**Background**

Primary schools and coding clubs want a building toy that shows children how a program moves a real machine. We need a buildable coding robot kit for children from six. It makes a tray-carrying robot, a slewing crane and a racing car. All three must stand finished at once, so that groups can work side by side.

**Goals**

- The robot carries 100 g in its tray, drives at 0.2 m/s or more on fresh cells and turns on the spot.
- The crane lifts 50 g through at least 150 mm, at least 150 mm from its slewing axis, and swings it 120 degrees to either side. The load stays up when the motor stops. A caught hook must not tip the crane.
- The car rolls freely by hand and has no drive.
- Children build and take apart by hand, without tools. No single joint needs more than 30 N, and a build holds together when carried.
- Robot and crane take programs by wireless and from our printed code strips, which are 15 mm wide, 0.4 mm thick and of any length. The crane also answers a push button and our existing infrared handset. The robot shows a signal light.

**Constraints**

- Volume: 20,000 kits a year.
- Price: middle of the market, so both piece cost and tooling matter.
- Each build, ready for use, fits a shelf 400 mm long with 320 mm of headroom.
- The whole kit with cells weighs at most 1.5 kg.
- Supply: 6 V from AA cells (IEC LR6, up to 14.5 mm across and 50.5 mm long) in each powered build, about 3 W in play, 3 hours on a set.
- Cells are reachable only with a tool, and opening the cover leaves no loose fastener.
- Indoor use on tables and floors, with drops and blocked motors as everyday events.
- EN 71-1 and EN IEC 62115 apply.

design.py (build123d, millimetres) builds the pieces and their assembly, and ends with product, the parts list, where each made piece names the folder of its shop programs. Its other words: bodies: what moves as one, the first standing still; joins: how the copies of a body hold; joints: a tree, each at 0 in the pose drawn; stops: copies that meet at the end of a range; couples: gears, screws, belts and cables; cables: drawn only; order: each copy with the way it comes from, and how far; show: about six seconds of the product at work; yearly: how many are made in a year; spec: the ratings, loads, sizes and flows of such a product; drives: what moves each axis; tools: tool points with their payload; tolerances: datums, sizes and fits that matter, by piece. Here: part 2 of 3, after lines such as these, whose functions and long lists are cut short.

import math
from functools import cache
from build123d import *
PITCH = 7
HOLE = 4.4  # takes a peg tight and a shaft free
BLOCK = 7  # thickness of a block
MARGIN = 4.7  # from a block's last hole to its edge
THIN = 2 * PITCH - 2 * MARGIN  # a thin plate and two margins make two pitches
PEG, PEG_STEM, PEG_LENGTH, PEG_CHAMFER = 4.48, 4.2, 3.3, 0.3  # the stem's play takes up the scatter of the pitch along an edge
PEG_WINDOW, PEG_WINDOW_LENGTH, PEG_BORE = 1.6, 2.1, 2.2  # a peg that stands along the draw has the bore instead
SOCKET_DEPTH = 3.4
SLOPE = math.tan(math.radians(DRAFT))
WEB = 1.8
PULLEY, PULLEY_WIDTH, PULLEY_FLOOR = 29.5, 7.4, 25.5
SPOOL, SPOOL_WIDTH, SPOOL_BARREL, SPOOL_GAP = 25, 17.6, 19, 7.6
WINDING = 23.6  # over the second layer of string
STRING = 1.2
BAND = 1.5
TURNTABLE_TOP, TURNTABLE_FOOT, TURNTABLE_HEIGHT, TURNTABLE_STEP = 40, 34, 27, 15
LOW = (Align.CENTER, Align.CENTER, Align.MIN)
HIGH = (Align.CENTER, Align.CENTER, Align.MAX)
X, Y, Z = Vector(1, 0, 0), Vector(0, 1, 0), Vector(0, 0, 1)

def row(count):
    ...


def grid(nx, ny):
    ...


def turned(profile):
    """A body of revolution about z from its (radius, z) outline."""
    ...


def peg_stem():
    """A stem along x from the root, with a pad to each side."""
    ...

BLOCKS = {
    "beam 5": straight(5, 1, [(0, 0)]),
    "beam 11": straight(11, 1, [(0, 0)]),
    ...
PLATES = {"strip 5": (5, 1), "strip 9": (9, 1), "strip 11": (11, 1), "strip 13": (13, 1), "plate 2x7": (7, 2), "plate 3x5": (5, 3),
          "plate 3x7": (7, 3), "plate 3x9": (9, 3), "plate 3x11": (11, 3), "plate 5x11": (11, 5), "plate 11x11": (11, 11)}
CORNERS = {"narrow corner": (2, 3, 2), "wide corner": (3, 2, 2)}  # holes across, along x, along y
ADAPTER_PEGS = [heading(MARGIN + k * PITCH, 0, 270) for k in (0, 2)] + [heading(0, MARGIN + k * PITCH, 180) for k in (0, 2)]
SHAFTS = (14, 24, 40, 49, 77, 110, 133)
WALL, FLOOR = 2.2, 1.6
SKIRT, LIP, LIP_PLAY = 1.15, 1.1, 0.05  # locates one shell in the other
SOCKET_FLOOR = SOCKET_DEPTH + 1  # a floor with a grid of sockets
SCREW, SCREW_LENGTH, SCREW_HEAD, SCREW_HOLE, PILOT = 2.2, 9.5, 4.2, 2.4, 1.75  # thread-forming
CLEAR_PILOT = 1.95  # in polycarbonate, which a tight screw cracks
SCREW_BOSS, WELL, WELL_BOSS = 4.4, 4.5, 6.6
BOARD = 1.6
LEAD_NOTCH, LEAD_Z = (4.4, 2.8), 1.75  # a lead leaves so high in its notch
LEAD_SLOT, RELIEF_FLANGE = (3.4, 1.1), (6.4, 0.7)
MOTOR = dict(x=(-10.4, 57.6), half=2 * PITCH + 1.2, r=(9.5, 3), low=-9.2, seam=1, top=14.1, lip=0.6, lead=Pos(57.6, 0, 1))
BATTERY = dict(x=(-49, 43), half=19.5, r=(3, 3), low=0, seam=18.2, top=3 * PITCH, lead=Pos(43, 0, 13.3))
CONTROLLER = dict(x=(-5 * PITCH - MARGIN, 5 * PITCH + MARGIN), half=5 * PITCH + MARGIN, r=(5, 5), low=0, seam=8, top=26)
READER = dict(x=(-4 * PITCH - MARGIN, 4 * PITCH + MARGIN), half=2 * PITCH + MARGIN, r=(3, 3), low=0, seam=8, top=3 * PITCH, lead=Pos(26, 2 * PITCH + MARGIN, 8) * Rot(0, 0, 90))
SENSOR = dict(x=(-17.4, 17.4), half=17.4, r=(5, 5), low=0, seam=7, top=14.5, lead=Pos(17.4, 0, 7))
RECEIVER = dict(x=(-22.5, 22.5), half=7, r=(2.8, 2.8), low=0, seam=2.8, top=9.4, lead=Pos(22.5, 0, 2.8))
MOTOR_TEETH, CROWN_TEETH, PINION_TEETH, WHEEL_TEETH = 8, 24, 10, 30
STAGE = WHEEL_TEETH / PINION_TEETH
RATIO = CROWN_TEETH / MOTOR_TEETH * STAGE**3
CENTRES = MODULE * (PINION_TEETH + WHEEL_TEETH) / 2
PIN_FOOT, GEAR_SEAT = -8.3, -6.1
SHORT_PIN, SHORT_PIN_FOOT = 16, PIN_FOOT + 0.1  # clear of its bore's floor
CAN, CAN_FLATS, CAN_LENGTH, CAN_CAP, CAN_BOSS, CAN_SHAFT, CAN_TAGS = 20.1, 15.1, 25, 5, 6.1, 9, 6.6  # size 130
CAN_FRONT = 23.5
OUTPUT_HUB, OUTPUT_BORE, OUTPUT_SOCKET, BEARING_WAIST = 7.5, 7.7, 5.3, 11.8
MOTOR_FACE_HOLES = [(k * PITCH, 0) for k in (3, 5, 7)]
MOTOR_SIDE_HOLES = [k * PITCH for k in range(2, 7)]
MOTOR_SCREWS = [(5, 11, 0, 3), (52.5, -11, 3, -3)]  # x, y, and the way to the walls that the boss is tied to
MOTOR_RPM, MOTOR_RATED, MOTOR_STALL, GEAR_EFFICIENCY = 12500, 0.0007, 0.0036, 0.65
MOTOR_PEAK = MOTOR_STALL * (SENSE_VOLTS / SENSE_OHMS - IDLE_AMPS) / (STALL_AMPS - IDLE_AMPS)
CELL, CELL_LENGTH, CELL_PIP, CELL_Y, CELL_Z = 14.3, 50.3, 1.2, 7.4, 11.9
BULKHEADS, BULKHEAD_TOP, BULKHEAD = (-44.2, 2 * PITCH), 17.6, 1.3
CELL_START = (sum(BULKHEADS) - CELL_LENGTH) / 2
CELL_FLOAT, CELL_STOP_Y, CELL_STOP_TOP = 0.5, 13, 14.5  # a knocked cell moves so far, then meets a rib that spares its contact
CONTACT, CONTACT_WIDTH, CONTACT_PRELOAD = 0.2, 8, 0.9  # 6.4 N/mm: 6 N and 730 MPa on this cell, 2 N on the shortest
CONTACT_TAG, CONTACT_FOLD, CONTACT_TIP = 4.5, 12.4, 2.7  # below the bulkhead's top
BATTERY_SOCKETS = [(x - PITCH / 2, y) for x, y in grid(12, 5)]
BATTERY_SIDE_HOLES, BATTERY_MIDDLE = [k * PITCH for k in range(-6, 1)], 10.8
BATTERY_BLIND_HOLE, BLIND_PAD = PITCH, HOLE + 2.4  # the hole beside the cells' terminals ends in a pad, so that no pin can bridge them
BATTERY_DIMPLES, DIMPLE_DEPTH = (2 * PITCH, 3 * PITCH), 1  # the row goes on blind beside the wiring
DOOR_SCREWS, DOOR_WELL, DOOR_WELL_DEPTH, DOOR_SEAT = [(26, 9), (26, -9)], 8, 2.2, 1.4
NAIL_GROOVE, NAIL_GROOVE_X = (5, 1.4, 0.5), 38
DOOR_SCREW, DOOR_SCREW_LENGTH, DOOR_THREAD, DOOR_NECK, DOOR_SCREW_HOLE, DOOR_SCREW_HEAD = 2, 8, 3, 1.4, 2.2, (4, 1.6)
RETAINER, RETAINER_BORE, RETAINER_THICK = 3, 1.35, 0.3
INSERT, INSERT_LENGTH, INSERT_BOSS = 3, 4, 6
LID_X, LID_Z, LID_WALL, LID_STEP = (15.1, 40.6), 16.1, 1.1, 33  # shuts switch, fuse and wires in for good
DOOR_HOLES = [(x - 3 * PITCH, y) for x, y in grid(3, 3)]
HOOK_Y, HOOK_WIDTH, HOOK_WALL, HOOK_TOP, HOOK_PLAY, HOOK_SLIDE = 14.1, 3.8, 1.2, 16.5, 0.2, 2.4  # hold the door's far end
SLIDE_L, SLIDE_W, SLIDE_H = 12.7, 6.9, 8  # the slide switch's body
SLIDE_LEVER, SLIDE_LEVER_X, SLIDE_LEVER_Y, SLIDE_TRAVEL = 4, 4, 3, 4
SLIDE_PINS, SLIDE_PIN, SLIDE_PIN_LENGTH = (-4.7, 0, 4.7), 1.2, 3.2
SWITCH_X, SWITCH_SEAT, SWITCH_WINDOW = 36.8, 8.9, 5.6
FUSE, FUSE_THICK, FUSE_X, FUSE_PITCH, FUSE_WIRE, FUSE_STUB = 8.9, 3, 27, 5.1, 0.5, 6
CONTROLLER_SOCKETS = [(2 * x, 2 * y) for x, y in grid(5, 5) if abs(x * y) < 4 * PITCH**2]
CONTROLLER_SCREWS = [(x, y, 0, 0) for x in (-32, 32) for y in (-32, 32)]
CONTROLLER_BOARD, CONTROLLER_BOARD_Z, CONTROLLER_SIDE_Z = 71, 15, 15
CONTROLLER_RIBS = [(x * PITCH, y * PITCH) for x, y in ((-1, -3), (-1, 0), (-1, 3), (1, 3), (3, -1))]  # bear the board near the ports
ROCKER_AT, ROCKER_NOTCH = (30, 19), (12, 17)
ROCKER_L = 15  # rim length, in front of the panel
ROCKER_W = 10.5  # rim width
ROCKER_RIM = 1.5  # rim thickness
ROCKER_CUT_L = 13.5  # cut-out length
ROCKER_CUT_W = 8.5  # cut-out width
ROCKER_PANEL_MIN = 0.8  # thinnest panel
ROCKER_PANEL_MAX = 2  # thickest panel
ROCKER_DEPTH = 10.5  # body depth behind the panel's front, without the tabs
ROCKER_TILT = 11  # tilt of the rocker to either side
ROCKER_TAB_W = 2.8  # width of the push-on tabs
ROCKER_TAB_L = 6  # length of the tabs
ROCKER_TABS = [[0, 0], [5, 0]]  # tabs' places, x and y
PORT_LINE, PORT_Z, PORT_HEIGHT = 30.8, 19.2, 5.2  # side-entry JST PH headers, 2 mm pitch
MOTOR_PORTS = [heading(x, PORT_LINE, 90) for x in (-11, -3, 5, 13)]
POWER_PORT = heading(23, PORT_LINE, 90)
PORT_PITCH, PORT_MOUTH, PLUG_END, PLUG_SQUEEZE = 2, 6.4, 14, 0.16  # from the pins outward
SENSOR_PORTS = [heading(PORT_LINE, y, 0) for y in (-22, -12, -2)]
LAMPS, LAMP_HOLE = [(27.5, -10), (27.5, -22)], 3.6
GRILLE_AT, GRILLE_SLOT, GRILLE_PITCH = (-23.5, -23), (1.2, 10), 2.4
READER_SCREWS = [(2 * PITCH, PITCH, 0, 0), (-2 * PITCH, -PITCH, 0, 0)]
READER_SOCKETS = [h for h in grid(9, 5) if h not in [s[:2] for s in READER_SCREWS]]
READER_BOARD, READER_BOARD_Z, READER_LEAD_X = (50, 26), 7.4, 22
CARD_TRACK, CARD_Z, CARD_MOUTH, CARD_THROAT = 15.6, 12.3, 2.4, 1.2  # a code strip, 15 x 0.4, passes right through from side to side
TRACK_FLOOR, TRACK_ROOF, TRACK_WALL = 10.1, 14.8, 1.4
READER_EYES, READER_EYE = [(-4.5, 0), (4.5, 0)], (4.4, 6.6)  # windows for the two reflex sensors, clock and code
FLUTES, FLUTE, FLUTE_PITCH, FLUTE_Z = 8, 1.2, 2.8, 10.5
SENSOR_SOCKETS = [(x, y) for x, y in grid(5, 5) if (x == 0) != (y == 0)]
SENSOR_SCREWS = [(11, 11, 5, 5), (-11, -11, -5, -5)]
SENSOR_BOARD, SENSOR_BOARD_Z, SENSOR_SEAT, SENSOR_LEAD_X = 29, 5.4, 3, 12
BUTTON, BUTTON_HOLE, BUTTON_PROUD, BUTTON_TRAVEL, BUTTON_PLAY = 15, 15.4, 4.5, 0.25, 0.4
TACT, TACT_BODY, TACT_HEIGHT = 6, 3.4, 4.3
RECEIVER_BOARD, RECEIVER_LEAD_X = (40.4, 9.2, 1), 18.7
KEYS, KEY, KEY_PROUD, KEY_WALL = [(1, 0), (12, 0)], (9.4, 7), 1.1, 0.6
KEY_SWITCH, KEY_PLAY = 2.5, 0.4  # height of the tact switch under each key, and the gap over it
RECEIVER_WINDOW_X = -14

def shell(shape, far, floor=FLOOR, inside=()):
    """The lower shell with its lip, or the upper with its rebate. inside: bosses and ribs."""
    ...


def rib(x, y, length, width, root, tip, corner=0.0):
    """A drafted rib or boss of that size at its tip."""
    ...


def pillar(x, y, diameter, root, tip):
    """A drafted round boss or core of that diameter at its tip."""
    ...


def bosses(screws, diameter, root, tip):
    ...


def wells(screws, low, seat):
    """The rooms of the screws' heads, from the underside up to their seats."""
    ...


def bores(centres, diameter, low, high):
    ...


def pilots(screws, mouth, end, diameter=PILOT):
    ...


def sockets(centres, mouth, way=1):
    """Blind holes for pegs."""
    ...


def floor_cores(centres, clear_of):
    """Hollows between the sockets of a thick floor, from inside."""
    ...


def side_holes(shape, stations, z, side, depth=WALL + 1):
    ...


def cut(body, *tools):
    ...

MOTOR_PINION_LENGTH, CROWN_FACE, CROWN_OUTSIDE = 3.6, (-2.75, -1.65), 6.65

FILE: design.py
def make_capacitor():
    """A ceramic disc across the motor's tags, in the motor's coordinates."""
    with BuildPart() as disc:
        with Locations((0, 0, -CAN_LENGTH - 2.7)):
            Cylinder(0.25, 2 * CAN_TAGS - 0.4, rotation=(0, 90, 0))
            with Locations((0, 0, 0.7)):
                Cylinder(2.2, 1.8, align=HIGH)
    return disc.part


def make_screw():
    r, head = SCREW / 2, SCREW_HEAD / 2
    body = turned([(0, -SCREW_LENGTH), (0.2, -SCREW_LENGTH), (r, 1.76 - SCREW_LENGTH), (r, 0), (head, 0), (head, 1.06), (1.4, 1.83), (0, 1.83)])
    with BuildPart() as screw:
        add(body)
        with Locations((0, 0, 1.83)), PolarLocations(0, 2, angular_range=180):
            Box(2, 0.5, 2, mode=Mode.SUBTRACT)
    return screw.part


# ---------------------------------------------------------------- battery case
DOOR_SEAT_Z = BATTERY["top"] - DOOR_WELL_DEPTH
INSERT_TOP = DOOR_SEAT_Z - DOOR_SCREW_LENGTH + DOOR_THREAD  # sunk, so that a thread leaves it before it meets the door


def switch_window(side):
    """Open upward, so that the switch drops in with its lever."""
    with BuildPart() as window, Locations((SWITCH_X, side * BATTERY["half"], BATTERY_MIDDLE - SLIDE_L / 2 + 1)):
        Box(SWITCH_WINDOW, 2 * WALL + 0.8, BATTERY["seam"] + LIP + 0.1 - BATTERY_MIDDLE + SLIDE_L / 2 - 1, align=LOW)
    return window.part


def hook_window(side):
    with BuildPart() as window, Locations((BATTERY["x"][0], side * HOOK_Y, HOOK_TOP + HOOK_PLAY)):
        Box(2 * WALL + 1, HOOK_WIDTH + 2 * HOOK_PLAY, HOOK_WALL + 3 * HOOK_PLAY, align=HIGH)
    return window.part


def battery_side_holes(side):
    blind = side_holes(BATTERY, [BATTERY_BLIND_HOLE], BATTERY_MIDDLE, side, SOCKET_DEPTH)
    return side_holes(BATTERY, BATTERY_SIDE_HOLES, BATTERY_MIDDLE, side) + blind + side_holes(BATTERY, BATTERY_DIMPLES, BATTERY_MIDDLE, side, DIMPLE_DEPTH)


def cell_stops(hand, root):
    """A rib beside each contact, facing the cell's base or the shoulder under its plus pole. The rear pair stands on the end wall, tied to the bulkhead below the door's hooks."""
    stops = [rib(BULKHEADS[0], 0, BULKHEAD, 2 * CELL_STOP_Y, root, CELL_STOP_TOP)]
    for side in (1, -1):
        rear, front = CELL_START - CELL_FLOAT + CELL_PIP * (side < 0), CELL_START + CELL_LENGTH + CELL_FLOAT - CELL_PIP * (side > 0)
        stops += [rib((start + end) / 2, hand * side * CELL_STOP_Y, end - start, BULKHEAD, root, CELL_STOP_TOP) for start, end in ((BATTERY["x"][0], rear), (front, BULKHEADS[1]))]
    return stops


def battery_case(hand):
    """The switch lies in the narrow side toward hand * y, between the wall, a cheek and two ribs behind it. Ribs back each bulkhead behind the contacts."""
    root, screws, (rear, front) = SOCKET_FLOOR - 0.5, [(x, y, 0, 0) for x, y in DOOR_SCREWS], BULKHEADS
    cells = [Solid.make_cylinder(CELL / 2 + 0.05, CELL_LENGTH, Plane((CELL_START, y, CELL_Z), z_dir=X)) for y in (CELL_Y, -CELL_Y)]
    inside = [cut(rib(k * PITCH, 0, 1.3, 40, root, 8.4), cells) for k in (-5, -1)]
    inside += [rib(x, 0, BULKHEAD, width, root, BULKHEAD_TOP) for x, width in ((rear, 23.2), (front, 40))] + bosses(screws, INSERT_BOSS, root, DOOR_SEAT_Z - DOOR_SEAT)
    inside += [rib((start + end) / 2, y, end - start, 1.3, root, BULKHEAD_TOP - CONTACT_TAG - 0.6) for start, end in ((BATTERY["x"][0], rear), (front, DOOR_SCREWS[0][0])) for _, y in DOOR_SCREWS]
    inside += [rib(SWITCH_X + side * 1.8, hand * (SWITCH_SEAT - 2.8), 1.3, 5, root, 14) for side in (1, -1)]
    inside += [rib(x, side * 17.5, 1.2, 8, root, LID_Z) for x in (LID_X[0] + 3, SWITCH_X - SLIDE_W / 2 - 0.9) for side in (1, -1)] + [rib(front + 1.6, 0, 3.2, 1.3, root, LID_Z)]  # bear the lid
    inside += [rib(BATTERY_BLIND_HOLE, side * BATTERY["half"], BLIND_PAD, 2 * SOCKET_FLOOR, root, BATTERY_MIDDLE + BLIND_PAD / 2) for side in (1, -1)]
    inside += cell_stops(hand, root)
    with BuildPart() as no_lip, Locations((BATTERY["x"][0], 0, BATTERY["seam"])):  # lets the door slide off its hooks
        Box(2 * (BATTERY["r"][0] + HOOK_SLIDE + 0.3), 2 * BATTERY["half"], 2 * LIP, align=LOW)
    seats = bores(screws, INSERT, INSERT_TOP - INSERT_LENGTH, INSERT_TOP) + [pillar(x, y, INSERT + 0.2, DOOR_SEAT_Z, INSERT_TOP) for x, y in DOOR_SCREWS]
    seats += [pillar(x, y, SCREW_HOLE, INSERT_TOP - INSERT_LENGTH, SOCKET_FLOOR + 1) for x, y in DOOR_SCREWS]
    return cut(shell(BATTERY, 0, SOCKET_FLOOR, inside), sockets(BATTERY_SOCKETS, 0), floor_cores([(x - PITCH / 2, y) for x, y in grid(11, 4)[:-4]], DOOR_SCREWS + [(front + PITCH / 2, side * 1.5 * PITCH) for side in (1, -1)]),
               seats, [no_lip.part, switch_window(hand)], *[battery_side_holes(side) + [hook_window(side)] for side in (1, -1)])


def make_right_battery_case():
    return battery_case(1)


def make_left_battery_case():
    return battery_case(-1)


def make_wiring_lid():
    """Welded into either case. Its raised end holds the switch down, and its tongue the strain relief"""
    (start, end), top, hood, tip = LID_X, LID_Z + LID_WALL, BATTERY_MIDDLE + SLIDE_L / 2 + 0.1, BATTERY["x"][1] - 0.1
    with BuildPart() as lid:
        with BuildSketch(Plane.XZ):
            Polygon((start, LID_Z), (LID_STEP, LID_Z), (LID_STEP, hood), (end, hood), (end, hood + LID_WALL), (LID_STEP - 1.4, hood + LID_WALL), (LID_STEP - 1.4, top), (start, top), align=None)
        extrude(amount=BATTERY["half"] - WALL - 0.15, both=True)
        fillet(lid.edges().filter_by(Axis.Z).group_by(Axis.X)[-1], 1)
        with Locations((tip, 0, LID_Z)):
            Box(WALL + 0.8, LEAD_NOTCH[0] - 0.2, BATTERY["seam"] - LID_Z - 0.1, align=(Align.MAX, Align.CENTER, Align.MIN))
        with Locations(*DOOR_SCREWS):
            Cylinder(INSERT_BOSS / 2 + 0.15, BATTERY["top"], align=LOW, mode=Mode.SUBTRACT)
    return lid.part


def make_insert():
    with BuildPart() as insert:
        Cylinder(INSERT / 2, INSERT_LENGTH, align=HIGH)
        Cylinder(DOOR_SCREW / 2, INSERT_LENGTH, align=HIGH, mode=Mode.SUBTRACT)
    return insert.part


def make_retaining_washer():
    with BuildPart() as washer:
        Cylinder(RETAINER / 2, RETAINER_THICK, align=LOW)
        Cylinder(RETAINER_BORE / 2, RETAINER_THICK, align=LOW, mode=Mode.SUBTRACT)
    return washer.part


def make_door_screw():
    r, neck, (head, height), tip = DOOR_SCREW / 2, DOOR_NECK / 2, DOOR_SCREW_HEAD, -DOOR_SCREW_LENGTH
    body = turned([(0, tip), (r - 0.25, tip), (r, tip + 0.25), (r, tip + DOOR_THREAD), (neck, tip + DOOR_THREAD), (neck, 0), (head / 2, 0), (head / 2, 0.7), (1.2, height), (0, height)])
    with BuildPart() as screw:
        add(body)
        with Locations((0, 0, height)), PolarLocations(0, 2, angular_range=180):
            Box(2, 0.5, 2, mode=Mode.SUBTRACT)
    return screw.part


def door_wells():
    return [rib(x, y, DOOR_WELL, DOOR_WELL, BATTERY["top"], DOOR_SEAT_Z) for x, y in DOOR_SCREWS]


def make_battery_door():
    """Hooked in at one end and screwed at the other; it fits both cases."""
    top, seam, end = BATTERY["top"], BATTERY["seam"], BATTERY["x"][0]
    pads = [rib(x, y, DOOR_WELL + 2.4, DOOR_WELL + 2.4, top - 1, DOOR_SEAT_Z - DOOR_SEAT) for x, y in DOOR_SCREWS]
    body, front, toe = shell(BATTERY, top, inside=pads), end + WALL + HOOK_PLAY, HOOK_TOP - HOOK_WALL
    with BuildPart() as door:
        add(body)
        with BuildSketch(*[Plane.XZ.offset(side * HOOK_Y) for side in (1, -1)]):
            Polygon((end + 0.4, toe + 0.3), (end + 0.7, toe), (front + HOOK_WALL, toe), (front + HOOK_WALL + 0.1, top - 1), (end + 0.8, top - 1), (end + 0.8, seam), (front, seam), (front, HOOK_TOP), (end + 0.4, HOOK_TOP), align=None)
        extrude(amount=HOOK_WIDTH / 2, both=True)
        with Locations(*[(NAIL_GROOVE_X, y, top) for _, y in DOOR_SCREWS]):
            Box(*NAIL_GROOVE, align=HIGH, mode=Mode.SUBTRACT)
    return cut(door.part, door_wells(), bores(DOOR_SCREWS, DOOR_SCREW_HOLE, 0, top), bores(DOOR_HOLES, HOLE, 0, top))


def make_cell():
    r, shoulder = CELL / 2, CELL_LENGTH - CELL_PIP
    return turned([(0, 0), (r - 0.4, 0), (r, 0.5), (r, shoulder - 0.5), (r - 0.4, shoulder), (2.55, shoulder), (2.55, CELL_LENGTH), (0, CELL_LENGTH)])


def contact(stations):
    """A strip that clips over a bulkhead, whose top is the origin, runs down its face and is folded back up: the long leaf bows toward x against the cell."""
    t, half, bow = CONTACT, BULKHEAD / 2 + 0.04, CELL_START - BULKHEADS[0] + CONTACT_PRELOAD
    middle, foot, lead_in = CELL_Z - BULKHEAD_TOP, half + CONTACT_FOLD * SLOPE, bow - 2 * CONTACT_PRELOAD
    inner = [(-half - 0.05, -CONTACT_TAG), (-half, 0), (half, 0), (foot, -CONTACT_FOLD), (foot + 0.8, -CONTACT_FOLD), (bow, middle - 0.4), (bow, middle + 0.4), (lead_in + t, -CONTACT_TIP)]
    outer = [(-half - t - 0.05, -CONTACT_TAG), (-half - t, t), (half + t, t), (foot + t, t - CONTACT_FOLD), (foot + 0.68, t - CONTACT_FOLD), (bow - t, middle - 0.35), (bow - t, middle + 0.35), (lead_in, -CONTACT_TIP - 0.1)]
    with BuildPart() as leaf:
        with BuildSketch(*[Plane.XZ.offset(y) for y in stations]):
            Polygon(*inner, *outer[::-1], align=None)
        extrude(amount=CONTACT_WIDTH / 2, both=True)
        if len(stations) > 1:
            Box(2 * (half + t), 2 * CELL_Y, t, align=LOW)
    return leaf.part


def make_cell_contact():
    return contact([0])


def make_bridge_contact():
    return contact([-CELL_Y, CELL_Y])


def make_slide_switch():
    """Its back lies on z = 0, and the lever slides along x."""
    with BuildPart() as body:
        Box(SLIDE_L - 0.4, SLIDE_W - 0.4, SLIDE_H, align=LOW)
        with Locations((0, 0, SLIDE_H)):
            Box(SLIDE_L, SLIDE_W, SLIDE_H - 0.8, align=HIGH)  # steel frame folded round the base
            Box(SLIDE_LEVER_X + SLIDE_TRAVEL + 0.2, SLIDE_LEVER_Y + 0.2, 2, mode=Mode.SUBTRACT)
        with Locations(*[(x, 0) for x in SLIDE_PINS]):
            Box(SLIDE_PIN, 0.4, SLIDE_PIN_LENGTH, align=HIGH)
    return body.part


def make_switch_lever():
    with BuildPart() as lever, Locations((-SLIDE_TRAVEL / 2, 0, SLIDE_H - 0.95)):
        Box(SLIDE_LEVER_X, SLIDE_LEVER_Y, SLIDE_LEVER + 0.95, align=LOW)
    return lever.part


def make_fuse():
    """A radial resettable fuse: one leg is bent to lie along the switch's middle pin, the other takes the wire from the cells"""
    reach, half = SWITCH_X - FUSE_X - 0.2 - FUSE_WIRE / 2, FUSE_PITCH / 2
    with BuildPart() as fuse:
        Cylinder(FUSE / 2, FUSE_THICK)
        fillet(fuse.edges().filter_by(GeomType.CIRCLE), 1)
        for start, way, length in (((0, half, 0), X, reach), ((0, -half, 0), X, FUSE_STUB)):
            add(Solid.make_cylinder(FUSE_WIRE / 2, length, Plane(start, z_dir=way)))
        with Locations((reach, half - 0.3, 0)):
            Box(FUSE_WIRE, SWITCH_SEAT - half, FUSE_WIRE + 0.1, align=(Align.CENTER, Align.MIN, Align.CENTER))
    return fuse.part


# ---------------------------------------------------------------- controller
def make_controller_base():
    inside = bosses(CONTROLLER_SCREWS, WELL_BOSS, 1, CONTROLLER_BOARD_Z) + [pillar(x, y, HOLE + 2.4, 1, SOCKET_FLOOR) for x, y in CONTROLLER_SOCKETS]
    inside += [rib(x, y, 1.3, 6, 1, CONTROLLER_BOARD_Z) for x, y in CONTROLLER_RIBS]
    return cut(shell(CONTROLLER, 0, inside=inside), sockets(CONTROLLER_SOCKETS, 0), wells(CONTROLLER_SCREWS, 0, CONTROLLER_BOARD_Z - FLOOR), bores(CONTROLLER_SCREWS, SCREW_HOLE, 0, CONTROLLER_BOARD_Z))


def port_windows(ports, pins):
    with BuildPart() as windows, Locations(*[port * Pos(CONTROLLER["half"] - PORT_LINE, 0, PORT_Z) for port in ports]):
        Box(2 * WALL + 2, PORT_PITCH * pins + 2.5, PORT_HEIGHT)
    return list(windows.solids())


def plug(pins):
    """In a port's coordinates: a soft neck that grips in the window, and a grip outside."""
    width, wall = PORT_PITCH * pins + 2.5, CONTROLLER["half"] - PORT_LINE
    with BuildPart() as body:
        for start, end, more in ((PORT_MOUTH, wall, PLUG_SQUEEZE), (wall, PLUG_END, 1)):
            with BuildSketch(Plane.YZ.offset(start)), Locations((0, PORT_Z)):
                Rectangle(width + more, PORT_HEIGHT + more)
            extrude(amount=end - start)
        chamfer(body.edges().group_by(Axis.X)[-1], 0.8)
    return body.part


def make_motor_plug():
    return plug(2)


def make_sensor_plug():
    return plug(3)


def make_power_plug():
    return plug(4)


def make_strain_relief():
    """Moulded on a lead and trapped in its notch; the origin lies on the notch's floor, in the wall's outer face."""
    (width, height), (span, thick) = LEAD_NOTCH, RELIEF_FLANGE
    top, inside = height - 0.04, -WALL - 0.15
    with BuildPart() as relief:
        for start, length, across, low in ((-WALL, WALL + 0.05, width - 0.1, 0), (0.05, thick, span, 0), (inside, 0.15, width - 0.1, LEAD_Z - 0.5), (inside - thick, thick, span, LEAD_Z - 0.5)):
            with Locations((start, 0, low)):
                Box(length, across, top - low, align=(Align.MIN, Align.CENTER, Align.MIN))
        with Locations((0, 0, LEAD_Z)):
            Box(4 * WALL, *LEAD_SLOT, mode=Mode.SUBTRACT)
    return relief.part


def make_controller_cover():
    top, board = CONTROLLER["top"], CONTROLLER_BOARD_Z + BOARD
    with BuildPart() as windows:
        with BuildSketch(Plane.XY.offset(top)):
            with Locations(ROCKER_AT):
                Rectangle(ROCKER_CUT_W, ROCKER_CUT_L + 0.2)
            with Locations(*LAMPS):
                Circle(LAMP_HOLE / 2)
            with Locations(GRILLE_AT), GridLocations(GRILLE_PITCH, 0, 5, 1):
                Rectangle(*GRILLE_SLOT)
        extrude(amount=-FLOOR)
    return cut(shell(CONTROLLER, top, inside=bosses(CONTROLLER_SCREWS, SCREW_BOSS, top - 1, board)), windows.solids(), pilots(CONTROLLER_SCREWS, board, top - FLOOR),
               side_holes(CONTROLLER, row(9), CONTROLLER_SIDE_Z, -1), port_windows(MOTOR_PORTS, 2) + port_windows([POWER_PORT], 4), port_windows(SENSOR_PORTS, 3))


def circuit_board(length, width, corner, screws=(), thickness=BOARD, notch=None):
    with BuildPart() as board:
        with BuildSketch():
            RectangleRounded(length, width, corner)
            for x, y, *_ in screws:
                with Locations((x, y)):
                    Circle(SCREW_HOLE / 2, mode=Mode.SUBTRACT)
            if notch:
                with Locations(notch):
                    RectangleRounded(2 * ROCKER_NOTCH[0], ROCKER_NOTCH[1], 1, mode=Mode.SUBTRACT)
        extrude(amount=thickness)
    return board.part


def make_main_board():
    return circuit_board(CONTROLLER_BOARD, CONTROLLER_BOARD, 2, CONTROLLER_SCREWS, notch=(CONTROLLER_BOARD / 2, ROCKER_AT[1]))


def make_rocker_housing():
    with BuildPart() as housing:
        with Locations((0, 0, ROCKER_RIM / 2)):
            Box(ROCKER_L, ROCKER_W, ROCKER_RIM)
        fillet(housing.edges().filter_by(Axis.Z), 1)
        chamfer(housing.faces().sort_by(Axis.Z)[-1].edges(), 0.5)
        with Locations((0, 0, -ROCKER_DEPTH / 2)):
            Box(ROCKER_CUT_L - 0.3, ROCKER_CUT_W - 0.3, ROCKER_DEPTH)
        with BuildSketch(Plane.XZ):  # snap wedges at both ends; their slopes take every panel thickness
            end = ROCKER_CUT_L / 2 - 0.2
            Polygon((end, -ROCKER_PANEL_MIN), (end + 0.75, -ROCKER_PANEL_MAX - 0.4), (end, -ROCKER_DEPTH * 0.65), align=None)
            mirror(about=Plane.YZ)
        extrude(amount=ROCKER_CUT_W * 0.22, both=True)
        with Locations((0, 0, -2.5 - ROCKER_L / 10)):  # well for the rocker
            Box(ROCKER_CUT_L - 2.3, ROCKER_CUT_W - 1.7, ROCKER_L, align=(Align.CENTER, Align.CENTER, Align.MIN), mode=Mode.SUBTRACT)
        with Locations(Location((0, 0, ROCKER_RIM / 2), (90, 0, 0))):
            Cylinder(0.65, ROCKER_CUT_W - 0.8, mode=Mode.SUBTRACT)  # the rocker's pivots snap in here
        with Locations(*[(x, y, -ROCKER_DEPTH - ROCKER_TAB_L / 2) for x, y in ROCKER_TABS]):
            Box(0.8, ROCKER_TAB_W, ROCKER_TAB_L)
        with Locations(*[Location((x, y, -ROCKER_DEPTH - ROCKER_TAB_L * 0.6), (0, 90, 0)) for x, y in ROCKER_TABS]):
            Cylinder(ROCKER_TAB_W / 7, 2, mode=Mode.SUBTRACT)
    return housing.part


def make_rocker_rocker():
    r, slope = ROCKER_CUT_L / 2 - 1.3, math.tan(math.radians(ROCKER_TILT))
    top = ROCKER_RIM / 2 + 0.3  # height of the V's bottom above the pivot
    with BuildPart() as level:
        with BuildSketch(Plane.XZ):
            Circle(r)
            Polygon((0, top), (r, top + r * slope), (r, -2), (-r, -2), (-r, top + r * slope), align=None, mode=Mode.INTERSECT)
        extrude(amount=ROCKER_CUT_W / 2 - 1, both=True)
        with Locations(Location((0, 0, 0), (90, 0, 0))):
            Cylinder(0.6, ROCKER_CUT_W - 0.9)
        with BuildSketch(Plane(Location((0.55 * r, 0, top + 0.55 * r * slope), (0, -ROCKER_TILT, 0)))):
            Rectangle(r * 0.4, 0.6)  # I: on
        extrude(amount=-0.2, mode=Mode.SUBTRACT)
        with BuildSketch(Plane(Location((-0.55 * r, 0, top + 0.55 * r * slope), (0, ROCKER_TILT, 0)))):
            Circle(r * 0.2)  # O: off
            Circle(r * 0.2 - 0.5, mode=Mode.SUBTRACT)
        extrude(amount=-0.2, mode=Mode.SUBTRACT)
    with BuildPart() as rocker:
        with Locations(Location((0, 0, ROCKER_RIM / 2), (0, -ROCKER_TILT, 0))):
            add(level.part)
    return rocker.part


# ---------------------------------------------------------------- card reader, switch, LED module and receiver
def make_reader_base():
    seat = READER_BOARD_Z
    return cut(shell(READER, 0, SOCKET_FLOOR, bosses(READER_SCREWS, WELL_BOSS, SOCKET_FLOOR - 0.5, seat)), sockets(READER_SOCKETS, 0),
               floor_cores(grid(8, 4), READER_SCREWS), wells(READER_SCREWS, 0, seat - FLOOR), bores(READER_SCREWS, SCREW_HOLE, 0, seat))


def card_funnel(side):
    """Half of the card's way: it narrows from a mouth in the side wall to the throat over the sensors."""
    reach = READER["half"] + 2
    with BuildPart() as funnel:
        for y, wider, height in ((0, 0, CARD_THROAT), (side * reach, 2 * reach * SLOPE, CARD_MOUTH)):
            with BuildSketch(Plane.XZ.offset(-y)), Locations((0, CARD_Z)):
                Rectangle(CARD_TRACK + wider, height)
        loft()
    return funnel.part


def reader_hollows():
    """The trough over the card's way, which leaves it an even roof, and the flutes in one end."""
    top = READER["top"]
    flutes = [rib(READER["x"][1] + 0.4, (k - (FLUTES - 1) / 2) * FLUTE_PITCH, 2, FLUTE, top, FLUTE_Z) for k in range(FLUTES)]
    return [rib(0, 0, CARD_TRACK, 2 * (READER["half"] - WALL - 0.2), top, TRACK_ROOF, 1), *flutes]


def reader_eyes():
    return [rib(x, y, *READER_EYE, TRACK_FLOOR, CARD_Z) for x, y in READER_EYES]


def make_reader_cover():
    top, board = READER["top"], READER_BOARD_Z + BOARD
    inside = bosses(READER_SCREWS, SCREW_BOSS, top - 1, board) + [rib(0, 0, CARD_TRACK + 2 * TRACK_WALL, 2 * READER["half"], top - 1, TRACK_FLOOR)]
    return cut(shell(READER, top, inside=inside), reader_hollows(), [card_funnel(side) for side in (1, -1)], reader_eyes(), pilots(READER_SCREWS, board, board + 10))


def make_reader_board():
    return circuit_board(*READER_BOARD, 2, READER_SCREWS)


def make_sensor_base():
    pads = [rib(0, 0, *size, 1, SOCKET_FLOOR) for size in ((40, HOLE + 2.4), (HOLE + 2.4, 40))]
    inside = bosses(SENSOR_SCREWS, WELL_BOSS, 1, SENSOR_BOARD_Z) + pads + [pillar(-x, y, 3, 1, SENSOR_BOARD_Z) for x, y, *_ in SENSOR_SCREWS]
    return cut(shell(SENSOR, 0, inside=inside), sockets(SENSOR_SOCKETS + [(0, 0)], 0), wells(SENSOR_SCREWS, 0, SENSOR_BOARD_Z - SENSOR_SEAT), bores(SENSOR_SCREWS, SCREW_HOLE, 0, SENSOR_BOARD_Z))


def sensor_cover(pilot):
    top, board, screws = SENSOR["top"], SENSOR_BOARD_Z + BOARD, [(x, y, 0, 0) for x, y, *_ in SENSOR_SCREWS]
    return cut(shell(SENSOR, top, inside=bosses(screws, SCREW_BOSS, top - 1, board)), pilots(screws, board, top - FLOOR, pilot))


def make_lamp_cover():
    return sensor_cover(CLEAR_PILOT)


def make_switch_cover():
    return cut(sensor_cover(PILOT), bores([(0, 0)], BUTTON_HOLE, SENSOR["seam"], SENSOR["top"]))


def make_switch_board():
    return circuit_board(SENSOR_BOARD, SENSOR_BOARD, 3, SENSOR_SCREWS)


def make_lamp_board():
    return circuit_board(SENSOR_BOARD, SENSOR_BOARD, 3, SENSOR_SCREWS)


TACT_TOP = SENSOR_BOARD_Z + BOARD + TACT_HEIGHT


def make_button():
    """In the module's coordinates: its flange lies under the cover, its stem on the tact switch."""
    r, flange, top = BUTTON / 2, SENSOR["top"] - FLOOR - BUTTON_PLAY, SENSOR["top"] + BUTTON_PROUD
    with BuildPart() as cap:
        with BuildSketch(Plane.XZ) as section:
            Polygon((0, TACT_TOP), (1.4, TACT_TOP), (1.55, top - FLOOR), (r - 1.65, top - FLOOR), (r - 1.5, flange - 1.1), (r + 1.2, flange - 1.1), (r + 1.2, flange), (r, flange), (r - 0.15, top), (0, top), align=None)
            fillet(section.vertices().sort_by_distance((r, top, 0))[0], 2.4)
            fillet(section.vertices().sort_by_distance((r - 1.65, top - FLOOR, 0))[0], 1)
        revolve(axis=Axis.Z)
    return cap.part


def make_tact_switch():
    with BuildPart() as body:
        Box(TACT, TACT, TACT_BODY, align=LOW)
        with Locations((0, 0, 2.4 - BUTTON_TRAVEL)):
            Cylinder(1.8, TACT_BODY, align=LOW, mode=Mode.SUBTRACT)
    return body.part


def make_tact_plunger():
    return turned([(0, 2.4), (1.75, 2.4), (1.75, TACT_HEIGHT), (0, TACT_HEIGHT)])


RECEIVER_PEGS = [(x, 0) for x in (-PITCH, PITCH)]


def make_receiver_back():
    pin, rests = peg_stem(), [rib(x, 0, 1.3, 14, 1, RECEIVER["seam"]) for x in (-18, 0, 14)]
    with BuildPart() as back:
        add(shell(RECEIVER, 0, inside=rests))
        with Locations(*RECEIVER_PEGS):
            add(pin, rotation=(0, 90, 0))
    return cut(back.part, [pillar(x, y, PEG_BORE - 0.1, FLOOR, 0.9 - PEG_LENGTH) for x, y in RECEIVER_PEGS])


def make_receiver_case():
    top = RECEIVER["top"]
    with BuildPart() as windows:
        with BuildSketch(Plane.XY.offset(top)):
            with Locations(*KEYS):
                RectangleRounded(KEY[0] + 0.4, KEY[1] + 0.4, 1)
            with Locations((RECEIVER_WINDOW_X, 0)):
                SlotOverall(10, 5)
        extrude(amount=-FLOOR)
    stops = [rib(-19.2, side * 5, 3.6, 2.6, top - 1, RECEIVER["seam"] + RECEIVER_BOARD[2]) for side in (1, -1)]
    return cut(shell(RECEIVER, top, inside=stops), windows.solids())


def make_receiver_board():
    return circuit_board(*RECEIVER_BOARD[:2], 1, thickness=RECEIVER_BOARD[2])


def make_keypad():
    """Two hollow keys on a mat that the case presses on the board; each key's stem stands over a tact switch. In the receiver's coordinates."""
    low, top = RECEIVER["seam"] + RECEIVER_BOARD[2], RECEIVER["top"]
    mat = rib((KEYS[0][0] + KEYS[1][0]) / 2, 0, KEYS[1][0] - KEYS[0][0] + KEY[0] + 2, 9, low, top - FLOOR, 1)
    with BuildPart() as pad:
        add([mat] + [rib(x, y, *KEY, top - FLOOR, top + KEY_PROUD, 0.8) for x, y in KEYS])
    return cut(pad.part, [cut(rib(x, y, KEY[0] - 2 * KEY_WALL, KEY[1] - 2 * KEY_WALL, low, top - 0.2, 0.6), [pillar(x, y, 2.6, top, low + KEY_SWITCH + KEY_PLAY)]) for x, y in KEYS])


# ---------------------------------------------------------------- band and string
WINCH_SPAN = 11 * PITCH
BAND_PATH = PULLEY_FLOOR / 2 + BAND / 2 + 0.2


def make_band():
    """Round both pulleys, about the first one's centre."""
    with BuildPart() as band:
        with BuildLine() as loop:
            Line((0, -BAND_PATH), (WINCH_SPAN, -BAND_PATH))
            ThreePointArc((WINCH_SPAN, -BAND_PATH), (WINCH_SPAN + BAND_PATH, 0), (WINCH_SPAN, BAND_PATH))
            Line((WINCH_SPAN, BAND_PATH), (0, BAND_PATH))
            ThreePointArc((0, BAND_PATH), (-BAND_PATH, 0), (0, -BAND_PATH))
        with BuildSketch(Plane((0, -BAND_PATH, 0), z_dir=X)):
            Circle(BAND / 2)
        sweep(path=loop.wire())
    return band.part

def make_winding():
    """The string as it lies on the drum: one full layer, and half of a second, whose other half takes the lift."""
    half, turns, dip = SPOOL_GAP / 2 - 0.05, 6, STRING / 4
    layer = lambda r, first, last: [(r - dip * (1 - k % 2), -half + k * half / turns) for k in range(first, last + 1)]
    return turned([(SPOOL_BARREL / 2, -half), *layer(WINDING / 2, 0, turns), *layer(WINDING / 2 - STRING, turns, 2 * turns), (SPOOL_BARREL / 2, half)])


# ---------------------------------------------------------------- the kit's pieces
BLACK, GREY, DARK_GREY, WHITE, CREAM = "#1d1d1f plastic", "#9b9b9e plastic", "#3e3f43 plastic", "#e4e4e6 plastic", "#d9d8d0 plastic"
BLUE, YELLOW, GREEN, ORANGE, RED, SKY = "#3d60c2 plastic", "#e39b1e plastic", "#0e9a38 plastic", "#f57a00 plastic", "#e30f0f plastic", "#35c1e6 plastic"
ACETAL = "acetal (POM)"


def made(folder, finish, material="ABS"):
    return {"folder": folder, "material": material, "finish": finish}


def bought(name, material, finish, grams, **more):
    return {"bought": name, "material": material, "finish": finish, "grams": grams, **more}


CAN_MOTOR = "small brushed DC motor 130, 6 V, 12500 rpm"
SLIDE_SWITCH = "slide switch SPDT, 12.7 x 6.9, 4 mm travel, lever 4"  # 3 A
ROCKER_SWITCH = "rectangular rocker switch 15 x 10.5, cut-out 13.5 x 8.5, 1-pole, 3 A"
TACT_SWITCH = "tact switch 6 x 6 x 4.3, surface mount, 0.25 mm travel, 1.6 N"
PIECES = {
    "Blue beam 5": made("beam_5", BLUE),
    "Yellow beam 11": made("beam_11", YELLOW),
    "Black beam 11": made("beam_11", BLACK),
    "Green block": made("block_3x5", GREEN),
    "Black block": made("block_5x11", BLACK),
    "Grey block": made("block_5x11", GREY),
    "Rail": made("rail", BLACK),
    "Base plate": made("base_plate", BLACK),
    "Right angle": made("right_angle", BLUE),
    "Short angle": made("short_angle", YELLOW),
    "Long angle": made("long_angle", YELLOW),
    **{kind.capitalize(): made(kind.replace(" ", "_"), BLACK if kind == "plate 5x11" else WHITE) for kind in (*PLATES, *CORNERS)},
    "Grey plate 11x11": made("plate_11x11", "#b4b4b7 plastic"),
    "Blue adapter": made("adapter", BLUE),
    "White adapter": made("adapter", WHITE),
    "Joining pin": made("joining_pin", "#6f9a2c plastic", ACETAL),
    **{f"Shaft {length}": made(f"shaft_{length}", GREY, ACETAL) for length in SHAFTS},
    "Red bush": made("bush", RED, "HDPE"),
    "Grey bush": made("bush", GREY, "HDPE"),
    "Red half bush": made("half_bush", RED, "HDPE"),
    "Grey half bush": made("half_bush", GREY, "HDPE"),
    "Axle cap": made("axle_cap", GREY, "HDPE"),
    "White hub": made("large_hub", CREAM),
    "Tail roller": made("tail_roller", BLACK, ACETAL),
    "Small hub": made("small_hub", BLACK),
    "Large tyre": made("large_tyre", "black rubber", "rubber NR"),
    "Small tyre": made("small_tyre", "black rubber", "rubber NR"),
    "Orange pulley": made("pulley", ORANGE),
    "Grey pulley": made("pulley", GREY),
    "Spool": made("spool", BLACK),
    "Turntable": made("turntable", BLACK),
    "Axle gear": made("axle_gear", BLACK, ACETAL),
    "Slew pinion": made("slew_pinion", BLACK, ACETAL),
    "Slew wheel": made("slew_wheel", BLACK, "PA6"),
    "Clutch hub": made("clutch_hub", BLACK, ACETAL),
    "Eye": made("eye", "#55565a plastic"),
    "Motor back shell": made("motor_back_shell", DARK_GREY),
    "Motor front shell": made("motor_front_shell", DARK_GREY),
    "Motor pinion": made("motor_pinion", WHITE, "PA6"),
    "Crown gear": made("crown_gear", WHITE, ACETAL),
    "Second gear": made("second_gear", WHITE, "PA6"),
    "Third gear": made("third_gear", WHITE, ACETAL),
    "Output gear": made("output_gear", RED, "PA6"),
    "Right battery case": made("right_battery_case", ORANGE),
    "Left battery case": made("left_battery_case", ORANGE),
    "Wiring lid": made("wiring_lid", ORANGE),
    "Battery door": made("battery_door", ORANGE),
    "Controller base": made("controller_base", CREAM),
    "Controller cover": made("controller_cover", CREAM),
    "Main board": made("main_board", "green", "FR4"),
    "Reader base": made("reader_base", WHITE),
    "Reader cover": made("reader_cover", WHITE),
    "Reader board": made("reader_board", "green", "FR4"),
    "Switch base": made("sensor_base", SKY),
    "Switch cover": made("switch_cover", CREAM),
    "Switch board": made("switch_board", "green", "FR4"),
    "Button": made("button", GREY),
    "Lamp base": made("sensor_base", "#4f6b2a plastic"),
    "Lamp cover": made("lamp_cover", "clear", "PC"),
    "Lamp board": made("lamp_board", "blue", "FR4"),
    "Receiver back": made("receiver_back", GREY),
    "Receiver case": made("receiver_case", GREY),
    "Receiver board": made("receiver_board", "green", "FR4"),
    "Keypad": made("keypad", "#f0741a silicone", "silicone"),
    "Can motor": bought(CAN_MOTOR, "steel", "zinc steel", 16.6),
    "Can motor shaft": bought(CAN_MOTOR, "steel", "steel", 0.27),
    "Capacitor": bought("ceramic disc capacitor 100 nF 50 V", "ceramic", "#b5742a plastic", 0.1),
    "Short gear pin": {"bought": "ISO2338 2x16"},
    "Long gear pin": {"bought": "ISO2338 2x20"},
    "Screw": {"bought": f"TAPPING {SCREW}x{SCREW_LENGTH}", "finish": "blackened steel"},
    "Door screw": bought(f"captive pan head screw M{DOOR_SCREW}x{DOOR_SCREW_LENGTH} with a necked shank, cross recess", "steel", "blackened steel", 0.22,
                         threads=[{"male": True, "d": DOOR_SCREW, "pitch": 0.4, "from": [0, 0, DOOR_THREAD - DOOR_SCREW_LENGTH], "to": [0, 0, -DOOR_SCREW_LENGTH]}]),
    "Retaining washer": bought(f"retaining washer for an M{DOOR_SCREW} captive screw, {RETAINER} x {RETAINER_BORE} x {RETAINER_THICK}", "pa66", WHITE, 0.002, flexible=True),
    "Insert": {"bought": f"INSERT M{DOOR_SCREW}x{INSERT_LENGTH}"},
    "Cell": {"bought": "CELL AA", "grams": 23},
    "Cell contact": bought("AA battery folded leaf contact clip with solder tab", "spring steel", "nickel", 0.37, flexible=True),
    "Bridge contact": bought("AA battery double folded leaf contact clip", "spring steel", "nickel", 0.76, flexible=True),
    "Slide switch": bought(SLIDE_SWITCH, "steel", BLACK, 1.54),
    "Switch lever": bought(SLIDE_SWITCH, "pom", WHITE, 0.3),
    "Fuse": bought("radial resettable fuse, 1.35 A hold, 30 V", "epoxy", "#d8b020 plastic", 0.4),
    **{f"{use} plug": bought(f"keyed {pins}-pin plug JST PH, 2 A, with moulded grip", "TPE", "black rubber", pins * 0.2) for use, pins in (("Motor", 2), ("Sensor", 3), ("Power", 4))},
    "Strain relief": bought("strain relief, moulded on a flat lead", "TPE", "black rubber", 0.04),
    "Rocker housing": bought(ROCKER_SWITCH, "pa66", BLACK, 1.4),
    "Rocker": bought(ROCKER_SWITCH, "pa66", BLACK, 0.5),
    "Tact switch": bought(TACT_SWITCH, "pa66", BLACK, 0.2),
    "Tact plunger": bought(TACT_SWITCH, "pa66", BLACK, 0.03),
    "Band": bought("round rubber drive belt 1.5 mm, 60 Shore A, endless, 205 long", "rubber NR", "#d9b26a rubber", 0.4, flexible=True),  # stretched by a sixth; the pair slips before the crane tips
    "String winding": bought("braided polyester string 1.2 mm, 1.1 m", "polyester", "#14b39a plastic", 1),
}


def pegs_and_holes(folder):
    """Where a piece's pegs stand and where its holes open, in its own coordinates."""
    kind, flat = folder.replace("_", " "), lambda centres, *heights: [(x, y, z) for x, y in centres for z in heights]
    if kind in BLOCKS:
        return [tuple((s * Pos(MARGIN, 0)).position) for s in BLOCKS[kind]["pegs"]], flat(BLOCKS[kind]["holes"], BLOCK / 2, -BLOCK / 2)
    if kind in PLATES:
        return [], flat(grid(*PLATES[kind]), THIN / 2, -THIN / 2)
    if kind in CORNERS:
        across, a, b = CORNERS[kind]
        spots = [[(MARGIN + k * PITCH, face, z) for k in range(count) for face in (0, -THIN) for z in row(across)] for count in (a, b)]
        return [], spots[0] + [(y, x, z) for x, y, z in spots[1]]
    sides = lambda shape, stations, z: [(x, side * shape["half"], z) for x in stations for side in SIDES]
    pegs = {"adapter": [tuple(s.position) for s in ADAPTER_PEGS], "joining pin": [(0, 0, 0)], "eye": [(0, 0, 0)], "receiver back": flat(RECEIVER_PEGS, 0)}
    holes = {"motor front shell": flat(MOTOR_FACE_HOLES, MOTOR["top"]) + sides(MOTOR, MOTOR_SIDE_HOLES, MOTOR["low"] + 2 * PITCH),
             "motor back shell": sides(MOTOR, MOTOR_SIDE_HOLES, MOTOR["low"] + PITCH), **dict.fromkeys(("left battery case", "right battery case"), flat(BATTERY_SOCKETS, 0)),
             "controller base": flat(CONTROLLER_SOCKETS, 0), "controller cover": sides(CONTROLLER, row(9), CONTROLLER_SIDE_Z)[::2],
             "reader base": flat(READER_SOCKETS, 0), "sensor base": flat(SENSOR_SOCKETS, 0), "turntable": flat([(0, 2 * PITCH), (0, -2 * PITCH)], TURNTABLE_HEIGHT)}
    return pegs.get(kind, []), holes.get(kind, [])


# ---------------------------------------------------------------- putting pieces together
COPIES, BODIES, JOINS, JOINTS, COUPLES, DRIVES, CABLES = {}, {"crane": []}, [], [], [], [], []
M, T = MARGIN / PITCH, THIN / PITCH  # the builds are laid out in pitches
END_PLAY = 0.2 / PITCH
SIDES = (-1, 1)


def at(x, y, z, along=X, across=Y):
    """A place, in pitches, with the directions of the piece's own x and y."""
    return Location(Plane(Vector(x, y, z) * PITCH, along, along.cross(across)))


def on_axis(x, y, z, axis):
    """The place of a round piece whose z lies along the axis."""
    return Location(Plane(Vector(x, y, z) * PITCH, Y if abs(axis.X) > 0.5 else X, axis))


def places(piece):
    return [place for name, place in COPIES.items() if name.rpartition("-")[0] == piece]


class Group:
    """Pieces that are put together in order. Places and directions are given in the group's frame."""

    def __init__(self, name, frame, body):
        self.name, self.frame, self.body, self.steps = name, frame, body, []

    def point(self, *xyz):
        return [round(v, 3) for v in (self.frame * Pos(*xyz)).position]

    def direction(self, way):
        return [round(v, 5) for v in (self.frame * Pos(way)).position - self.frame.position]

    def step(self, names, way, travel, **how):
        if self.steps and not how:
            how = {"path": [self.direction(move) for move in way]} if isinstance(way, list) else {"from": self.direction(way), "travel": travel}
        self.steps.append({"put": names, **how})

    def copy(self, piece, place, body=None):
        name = f"{piece}-{len(places(piece)) + 1}"
        COPIES[name] = self.frame * place
        BODIES.setdefault(body or self.body, []).append(name)
        return name

    def put(self, piece, place=Location(), way=Z, travel=30, body=None, on=None, join="press", **how):
        """way: where it comes from, or a list of moves from its place outward; on: the copy that it is joined to, other than by pegs."""
        name = self.copy(piece, place, body)
        self.step([name], way, travel, **how)
        if on:
            JOINS.append([name, on, join])
        return name

    def put_unit(self, fixed, moving, place, moving_place, body, way):
        names = [self.copy(fixed, place), self.copy(moving, moving_place, body)]
        self.step(names, way, 30)
        return names

    def pins(self, way, *centres):
        self.step([self.copy("Joining pin", on_axis(*centre, way)) for centre in centres], way, 10)

    def aside(self, name, place=Location(), body=None):
        return Group(name, self.frame * place, body or self.body)

    def fit(self, group, way=Z, travel=60):
        first = not self.steps
        self.steps.append({"group": group.name, "steps": group.steps})
        self.steps.append({"put": ["@" + group.name]}) if first else self.step(["@" + group.name], way, travel)

    def joint(self, name, kind, origin, axis, **more):
        """The body of that name moves on this group's body; origin in millimetres."""
        JOINTS.append({"name": name, "type": kind, "on": self.body, "moves": name, "at": self.point(*origin), "axis": self.direction(axis), **more})

    def screws(self, centres, seat, way=-Z, piece="Screw"):
        names = [self.copy(piece, Location(Plane((x, y, seat), X, way))) for x, y, *_ in centres]
        self.step(names, way, 30)
        return names


def gearmotor(parent, name, place, output):
    """output: the joint, about the module's z, whose body takes the output gear. Gives the group, the output gear and the motor's two parts."""
    module = parent.aside(name, place)
    back = module.put("Motor back shell")
    spindle = module.put("Short gear pin", Pos(0, 0, SHORT_PIN_FOOT), body=output)
    module.put("Long gear pin", Pos(CENTRES, 0, PIN_FOOT), on=back)
    trains = [f"{name} {part}" for part in ("rotor", "crown", "second", "third")]
    second = module.put("Second gear", body=trains[2])
    crown = module.put("Crown gear", Pos(CENTRES, 0, 0), body=trains[1])
    can = module.aside(name + " can", Location(Plane((CAN_FRONT, 0, 0), Y, -X)))
    motor = can.put_unit("Can motor", "Can motor shaft", Location(), Location(), trains[0], Z)
    motor_pinion = can.put("Motor pinion", Pos(0, 0, CAN_SHAFT - MOTOR_PINION_LENGTH), body=trains[0], on=motor[1])
    can.put("Capacitor", way=-Z, on=motor[0], join="solder")
    module.fit(can)
    third = module.put("Third gear", Pos(CENTRES, 0, 0), body=trains[3])
    last = module.put("Output gear", body=output, on=spindle)
    module.put("Strain relief", MOTOR["lead"])
    module.put("Motor front shell")
    module.screws(MOTOR_SCREWS, MOTOR["seam"] - FLOOR)
    for body, origin, axis in zip(trains, ((CAN_FRONT, 0, 0), (CENTRES, 0, -3), (0, 0, 0), (CENTRES, 0, 5)), (X, Z, Z, Z)):
        module.joint(body, "hinge", origin, axis)
    COUPLES.extend({"follows": follows, "drive": drive, "ratio": ratio, "between": between} for follows, drive, ratio, between in (
        (trains[3], output, -STAGE, [third, last]), (trains[2], trains[3], -STAGE, [second, third]), (trains[1], trains[2], -STAGE, [crown, second]),
        (trains[0], trains[1], CROWN_TEETH / MOTOR_TEETH, [motor_pinion, crown])))
    return module, last, motor


def drive(joint, motor, stage=1, slip=math.inf):
    """stage: a further reduction behind the gearmotor; slip: the torque of its clutch."""
    gain = RATIO * GEAR_EFFICIENCY * stage
    rated, peak = min(MOTOR_RATED * gain, 0.8 * slip), min(MOTOR_PEAK * gain, slip)
    DRIVES.append({"joint": joint, "by": motor, "rated": round(rated, 3), "peak": round(peak, 3), "speed": round(6 * MOTOR_RPM / RATIO / stage), "brake": False})


SOCKET_BOTTOM = (MOTOR["top"] - OUTPUT_SOCKET) / PITCH  # where a shaft ends in a gearmotor


def battery(parent, name, place, hand):
    """hand: the side of its switch, and of the cell whose plus pole faces the lead."""
    module = parent.aside(name, place)
    case = module.put("Right battery case" if hand > 0 else "Left battery case")
    for x, y in DOOR_SCREWS:
        module.put("Insert", Pos(x, y, INSERT_TOP), on=case)
    seat = Location(Plane((SWITCH_X, hand * SWITCH_SEAT, BATTERY_MIDDLE), Z, Y * hand))
    switch = module.put_unit("Slide switch", "Switch lever", seat, seat, name + " lever", Z)
    module.joint(name + " lever", "slide", (SWITCH_X, hand * (SWITCH_SEAT + SLIDE_H), BATTERY_MIDDLE), Z, range=[0, SLIDE_TRAVEL], holds_by=switch)
    module.put("Fuse", Location(Plane((FUSE_X, 0, BATTERY_MIDDLE), X, Z * hand)), on=switch[0], join="solder")
    module.put("Bridge contact", Pos(BULKHEADS[0], 0, BULKHEAD_TOP), on=case, join="clamp")
    for side in SIDES:
        module.put("Cell contact", Pos(BULKHEADS[1], side * CELL_Y, BULKHEAD_TOP) * Rot(0, 0, 180), on=case, join="clamp")
    module.put("Strain relief", BATTERY["lead"])
    module.put("Wiring lid", on=case, join="weld")  # ultrasonically
    for side in SIDES:
        module.put("Cell", Location(Plane((CELL_START + (side < 0) * CELL_LENGTH, hand * side * CELL_Y, CELL_Z), z_dir=X * side)))
    washers = [module.put("Retaining washer", Pos(x, y, INSERT_TOP)) for x, y in DOOR_SCREWS]
    swing = {"at": module.point(BATTERY["x"][0], 0, BATTERY["seam"]), "axis": module.direction(-Y), "angle": 3}
    module.put("Battery door", turn=swing, path=[module.direction(X * HOOK_SLIDE), module.direction(Z * 30)])
    JOINS.extend([washer, screw, "press"] for washer, screw in zip(washers, module.screws(DOOR_SCREWS, DOOR_SEAT_Z, Z, "Door screw")))
    return module


def controller(parent, name, place):
    module = parent.aside(name, place)
    module.put("Controller base")
    module.put("Main board", Pos(0, 0, CONTROLLER_BOARD_Z))
    cover = module.cover = module.put("Controller cover")
    module.screws(CONTROLLER_SCREWS, CONTROLLER_BOARD_Z - FLOOR)
    seat = Pos(*ROCKER_AT, CONTROLLER["top"]) * Rot(0, 0, 90)
    switch = module.put_unit("Rocker housing", "Rocker", seat, seat, name + " rocker", Z)
    JOINS.append([switch[0], cover, "snap"])  # its two wires are pushed on first
    module.joint(name + " rocker", "hinge", (*ROCKER_AT, CONTROLLER["top"] + ROCKER_RIM / 2), -X, range=[0, 2 * ROCKER_TILT], holds_by=switch)
    return module


def plug_in(build, module, motor_ports, sensor_ports):
    """The last steps of a build."""
    for piece, ports in (("Motor plug", motor_ports), ("Sensor plug", sensor_ports), ("Power plug", [POWER_PORT])):
        for port in ports:
            name = module.copy(piece, port)
            build.steps.append({"put": [name], "from": module.direction(port.x_axis.direction), "travel": 15})
            JOINS.append([name, module.cover, "press"])


def reader(parent, name, place):
    module = parent.aside(name, place)
    module.put("Reader base")
    module.put("Reader board", Pos(0, 0, READER_BOARD_Z))
    module.put("Strain relief", READER["lead"])
    module.put("Reader cover")
    module.screws(READER_SCREWS, READER_BOARD_Z - FLOOR)
    return module


def sensor(parent, kind, place):
    """kind: Switch or Lamp."""
    module = parent.aside(kind.lower() + " module", place)
    module.put(kind + " base")
    board = module.put(kind + " board", Pos(0, 0, SENSOR_BOARD_Z))
    if kind == "Switch":
        seat = Pos(0, 0, SENSOR_BOARD_Z + BOARD)
        switch = module.put_unit("Tact switch", "Tact plunger", seat, seat, "button", Z)
        JOINS.extend([[switch[0], board, "solder"], [module.put("Button", body="button"), switch[1], "rests"]])
        module.joint("button", "slide", (0, 0, TACT_TOP), -Z, range=[0, BUTTON_TRAVEL], holds_by=switch)
    module.put("Strain relief", SENSOR["lead"])
    module.put(kind + " cover")
    module.screws(SENSOR_SCREWS, SENSOR_BOARD_Z - SENSOR_SEAT)
    return module


def receiver(parent, place):
    module = parent.aside("receiver", place)
    back = module.put("Receiver back")
    module.put("Receiver board", Pos(0, 0, RECEIVER["seam"]))
    module.put("Keypad")
    module.put("Strain relief", RECEIVER["lead"])
    module.put("Receiver case", on=back, join="weld")  # ultrasonically
    return module


def road_wheel(parent, name, hub, place, way, axle, body):
    unit = parent.aside(name, place, body)
    centre = unit.put(hub)
    unit.put("Small tyre" if hub == "Small hub" else "Large tyre", on=centre)
    parent.fit(unit, way, 90)
    JOINS.append([centre, axle, "press"])


# ---------------------------------------------------------------- the crane: x along its rails, z from their tops
kit = Group("kit", Location(), "crane")
crane = kit.aside("crane", Pos(0, 0, BLOCK + 2 * MARGIN + BATTERY["top"]))
BRIDGE = 5 + 2 * M
PEDESTAL = BRIDGE + 2 + 2 * M
SLEW_X = -2
TABLE = PEDESTAL + T + 0.05 / PITCH
DECK = TABLE + TURNTABLE_HEIGHT / PITCH + 1
WALL_Y, RAILS_Y = 8, (-10, 8)
PINION_AT = (SLEW_X + 3, -2)
GEARS = PEDESTAL - END_PLAY / 2  # the slew's gears bear on the underside of the pedestal's top
WINCH_RANGE, LIFTED = [-15, 930], 700  # from the load on the floor to its lug under the sheave

crane.put("Base plate", at(0, 0, BRIDGE - 0.5, Y, X))
slew_level = BRIDGE - 1 - MOTOR["top"] / PITCH
crane.pins(-Z, *[(PINION_AT[0], PINION_AT[1] + k, BRIDGE - 1) for k in (5, 7)])
slew_motor, slew_gear, slew_can = gearmotor(crane, "slew motor", at(*PINION_AT, slew_level, Y, -X), "slew drive")
crane.fit(slew_motor, -Z)
pinion_shaft = crane.put("Shaft 40", at(*PINION_AT, slew_level + SOCKET_BOTTOM), travel=40, body="slew drive", on=slew_gear)
slew_pinion = crane.put("Slew pinion", on_axis(*PINION_AT, GEARS, -Z), body="slew drive", on=pinion_shaft)
for side, rail_y in zip(SIDES, RAILS_Y):
    crane.put("Black block", at(0, side * WALL_Y, 2 + M, X, Z), -Z)
    crane.put("Rail", at(3, rail_y, -0.5), -Z)
    for offset in SIDES:
        crane.put("Black beam 11", at(1, rail_y + offset, -1 - M, X, Z), -Z)
    # The front foot keeps a caught hook from tipping the crane. Two pegs grip at either edge of its block; the fifth stands free in the beam's large hole
    crane.put("Green block", at(-8, rail_y, -2 - M, Y, -Z), -Z)
    crane.put("Blue beam 5", at(-8, rail_y, -3.5 - 2 * M, Y, X), -Z)
crane_batteries = [battery(crane, f"crane battery {k}", at(2, y, -1 - 2 * M, X, -Y), -side) for k, side, y in zip((1, 2), SIDES, RAILS_Y)]
for module in crane_batteries:
    crane.fit(module, -Z)
for y in (-10, -8):
    crane.put("Blue beam 5", at(12, y, -1 - M, X, Z), -Z)
crane_reader = reader(crane, "crane reader", at(13, -6, -1 - 2 * M, -Y, -X))  # as high as a battery case: it is the foot under the switches
crane.fit(crane_reader, -Z)
crane.pins(Z, (7, -8, 0), (11, -8, 0), (13, -8, 0), (8, 7, 0), (13, 7, 0), (12, -12, 0), (14, -12, 0), (14, -11, 0))
crane.put("Base plate", at(12, 0, 0.5, Y, X))  # ties the rails and carries the controller
crane.pins(Z, *[(x, y, 1) for x in (11, 15) for y in (-6, 2)])
crane_controller = controller(crane, "crane controller", at(13, -2, 1))
crane.fit(crane_controller)
remote = receiver(crane, at(10, -7 - M, 1 + CONTROLLER_SIDE_Z / PITCH, X, Z))
crane.fit(remote, -Y)
push_switch = sensor(crane, "Switch", at(14, -12, 0))
crane.fit(push_switch)

crane.put("Yellow beam 11", at(-5, 0, BRIDGE + M, Y, Z))
crane.put("Plate 3x11", at(-5, 0, BRIDGE + 2 * M + T / 2, Y, X))
for side in SIDES:
    crane.put("Blue beam 5", at(-5, 4 * side, BRIDGE + 2 + M, X, Z))
    crane.put("Green block", at(0, 5 * side, BRIDGE + M + 1, X, Z))
# The slew shaft runs in the pedestal's top and in the bridge. The clutch hub below the top and a bush on the turntable's web hold the deck down
pedestal = crane.aside("pedestal top", body="slew")
pedestal.put("Grey plate 11x11", at(-1, 0, PEDESTAL + T / 2), body="crane")
stop_pin = pedestal.put("Joining pin", at(SLEW_X + 1, 0, PEDESTAL + T), body="crane")
slew_shaft = pedestal.put("Shaft 77", at(SLEW_X, 0, DECK - 1 - END_PLAY - SHAFTS[4] / PITCH), travel=80)
turntable = pedestal.put("Turntable", at(SLEW_X, 0, TABLE), on=slew_shaft)
pedestal.put("Grey bush", at(SLEW_X, 0, TABLE + (TURNTABLE_STEP + WEB) / PITCH), on=slew_shaft)
pedestal.put("Clutch hub", on_axis(SLEW_X, 0, GEARS, -Z), -Z, 60, on=slew_shaft)
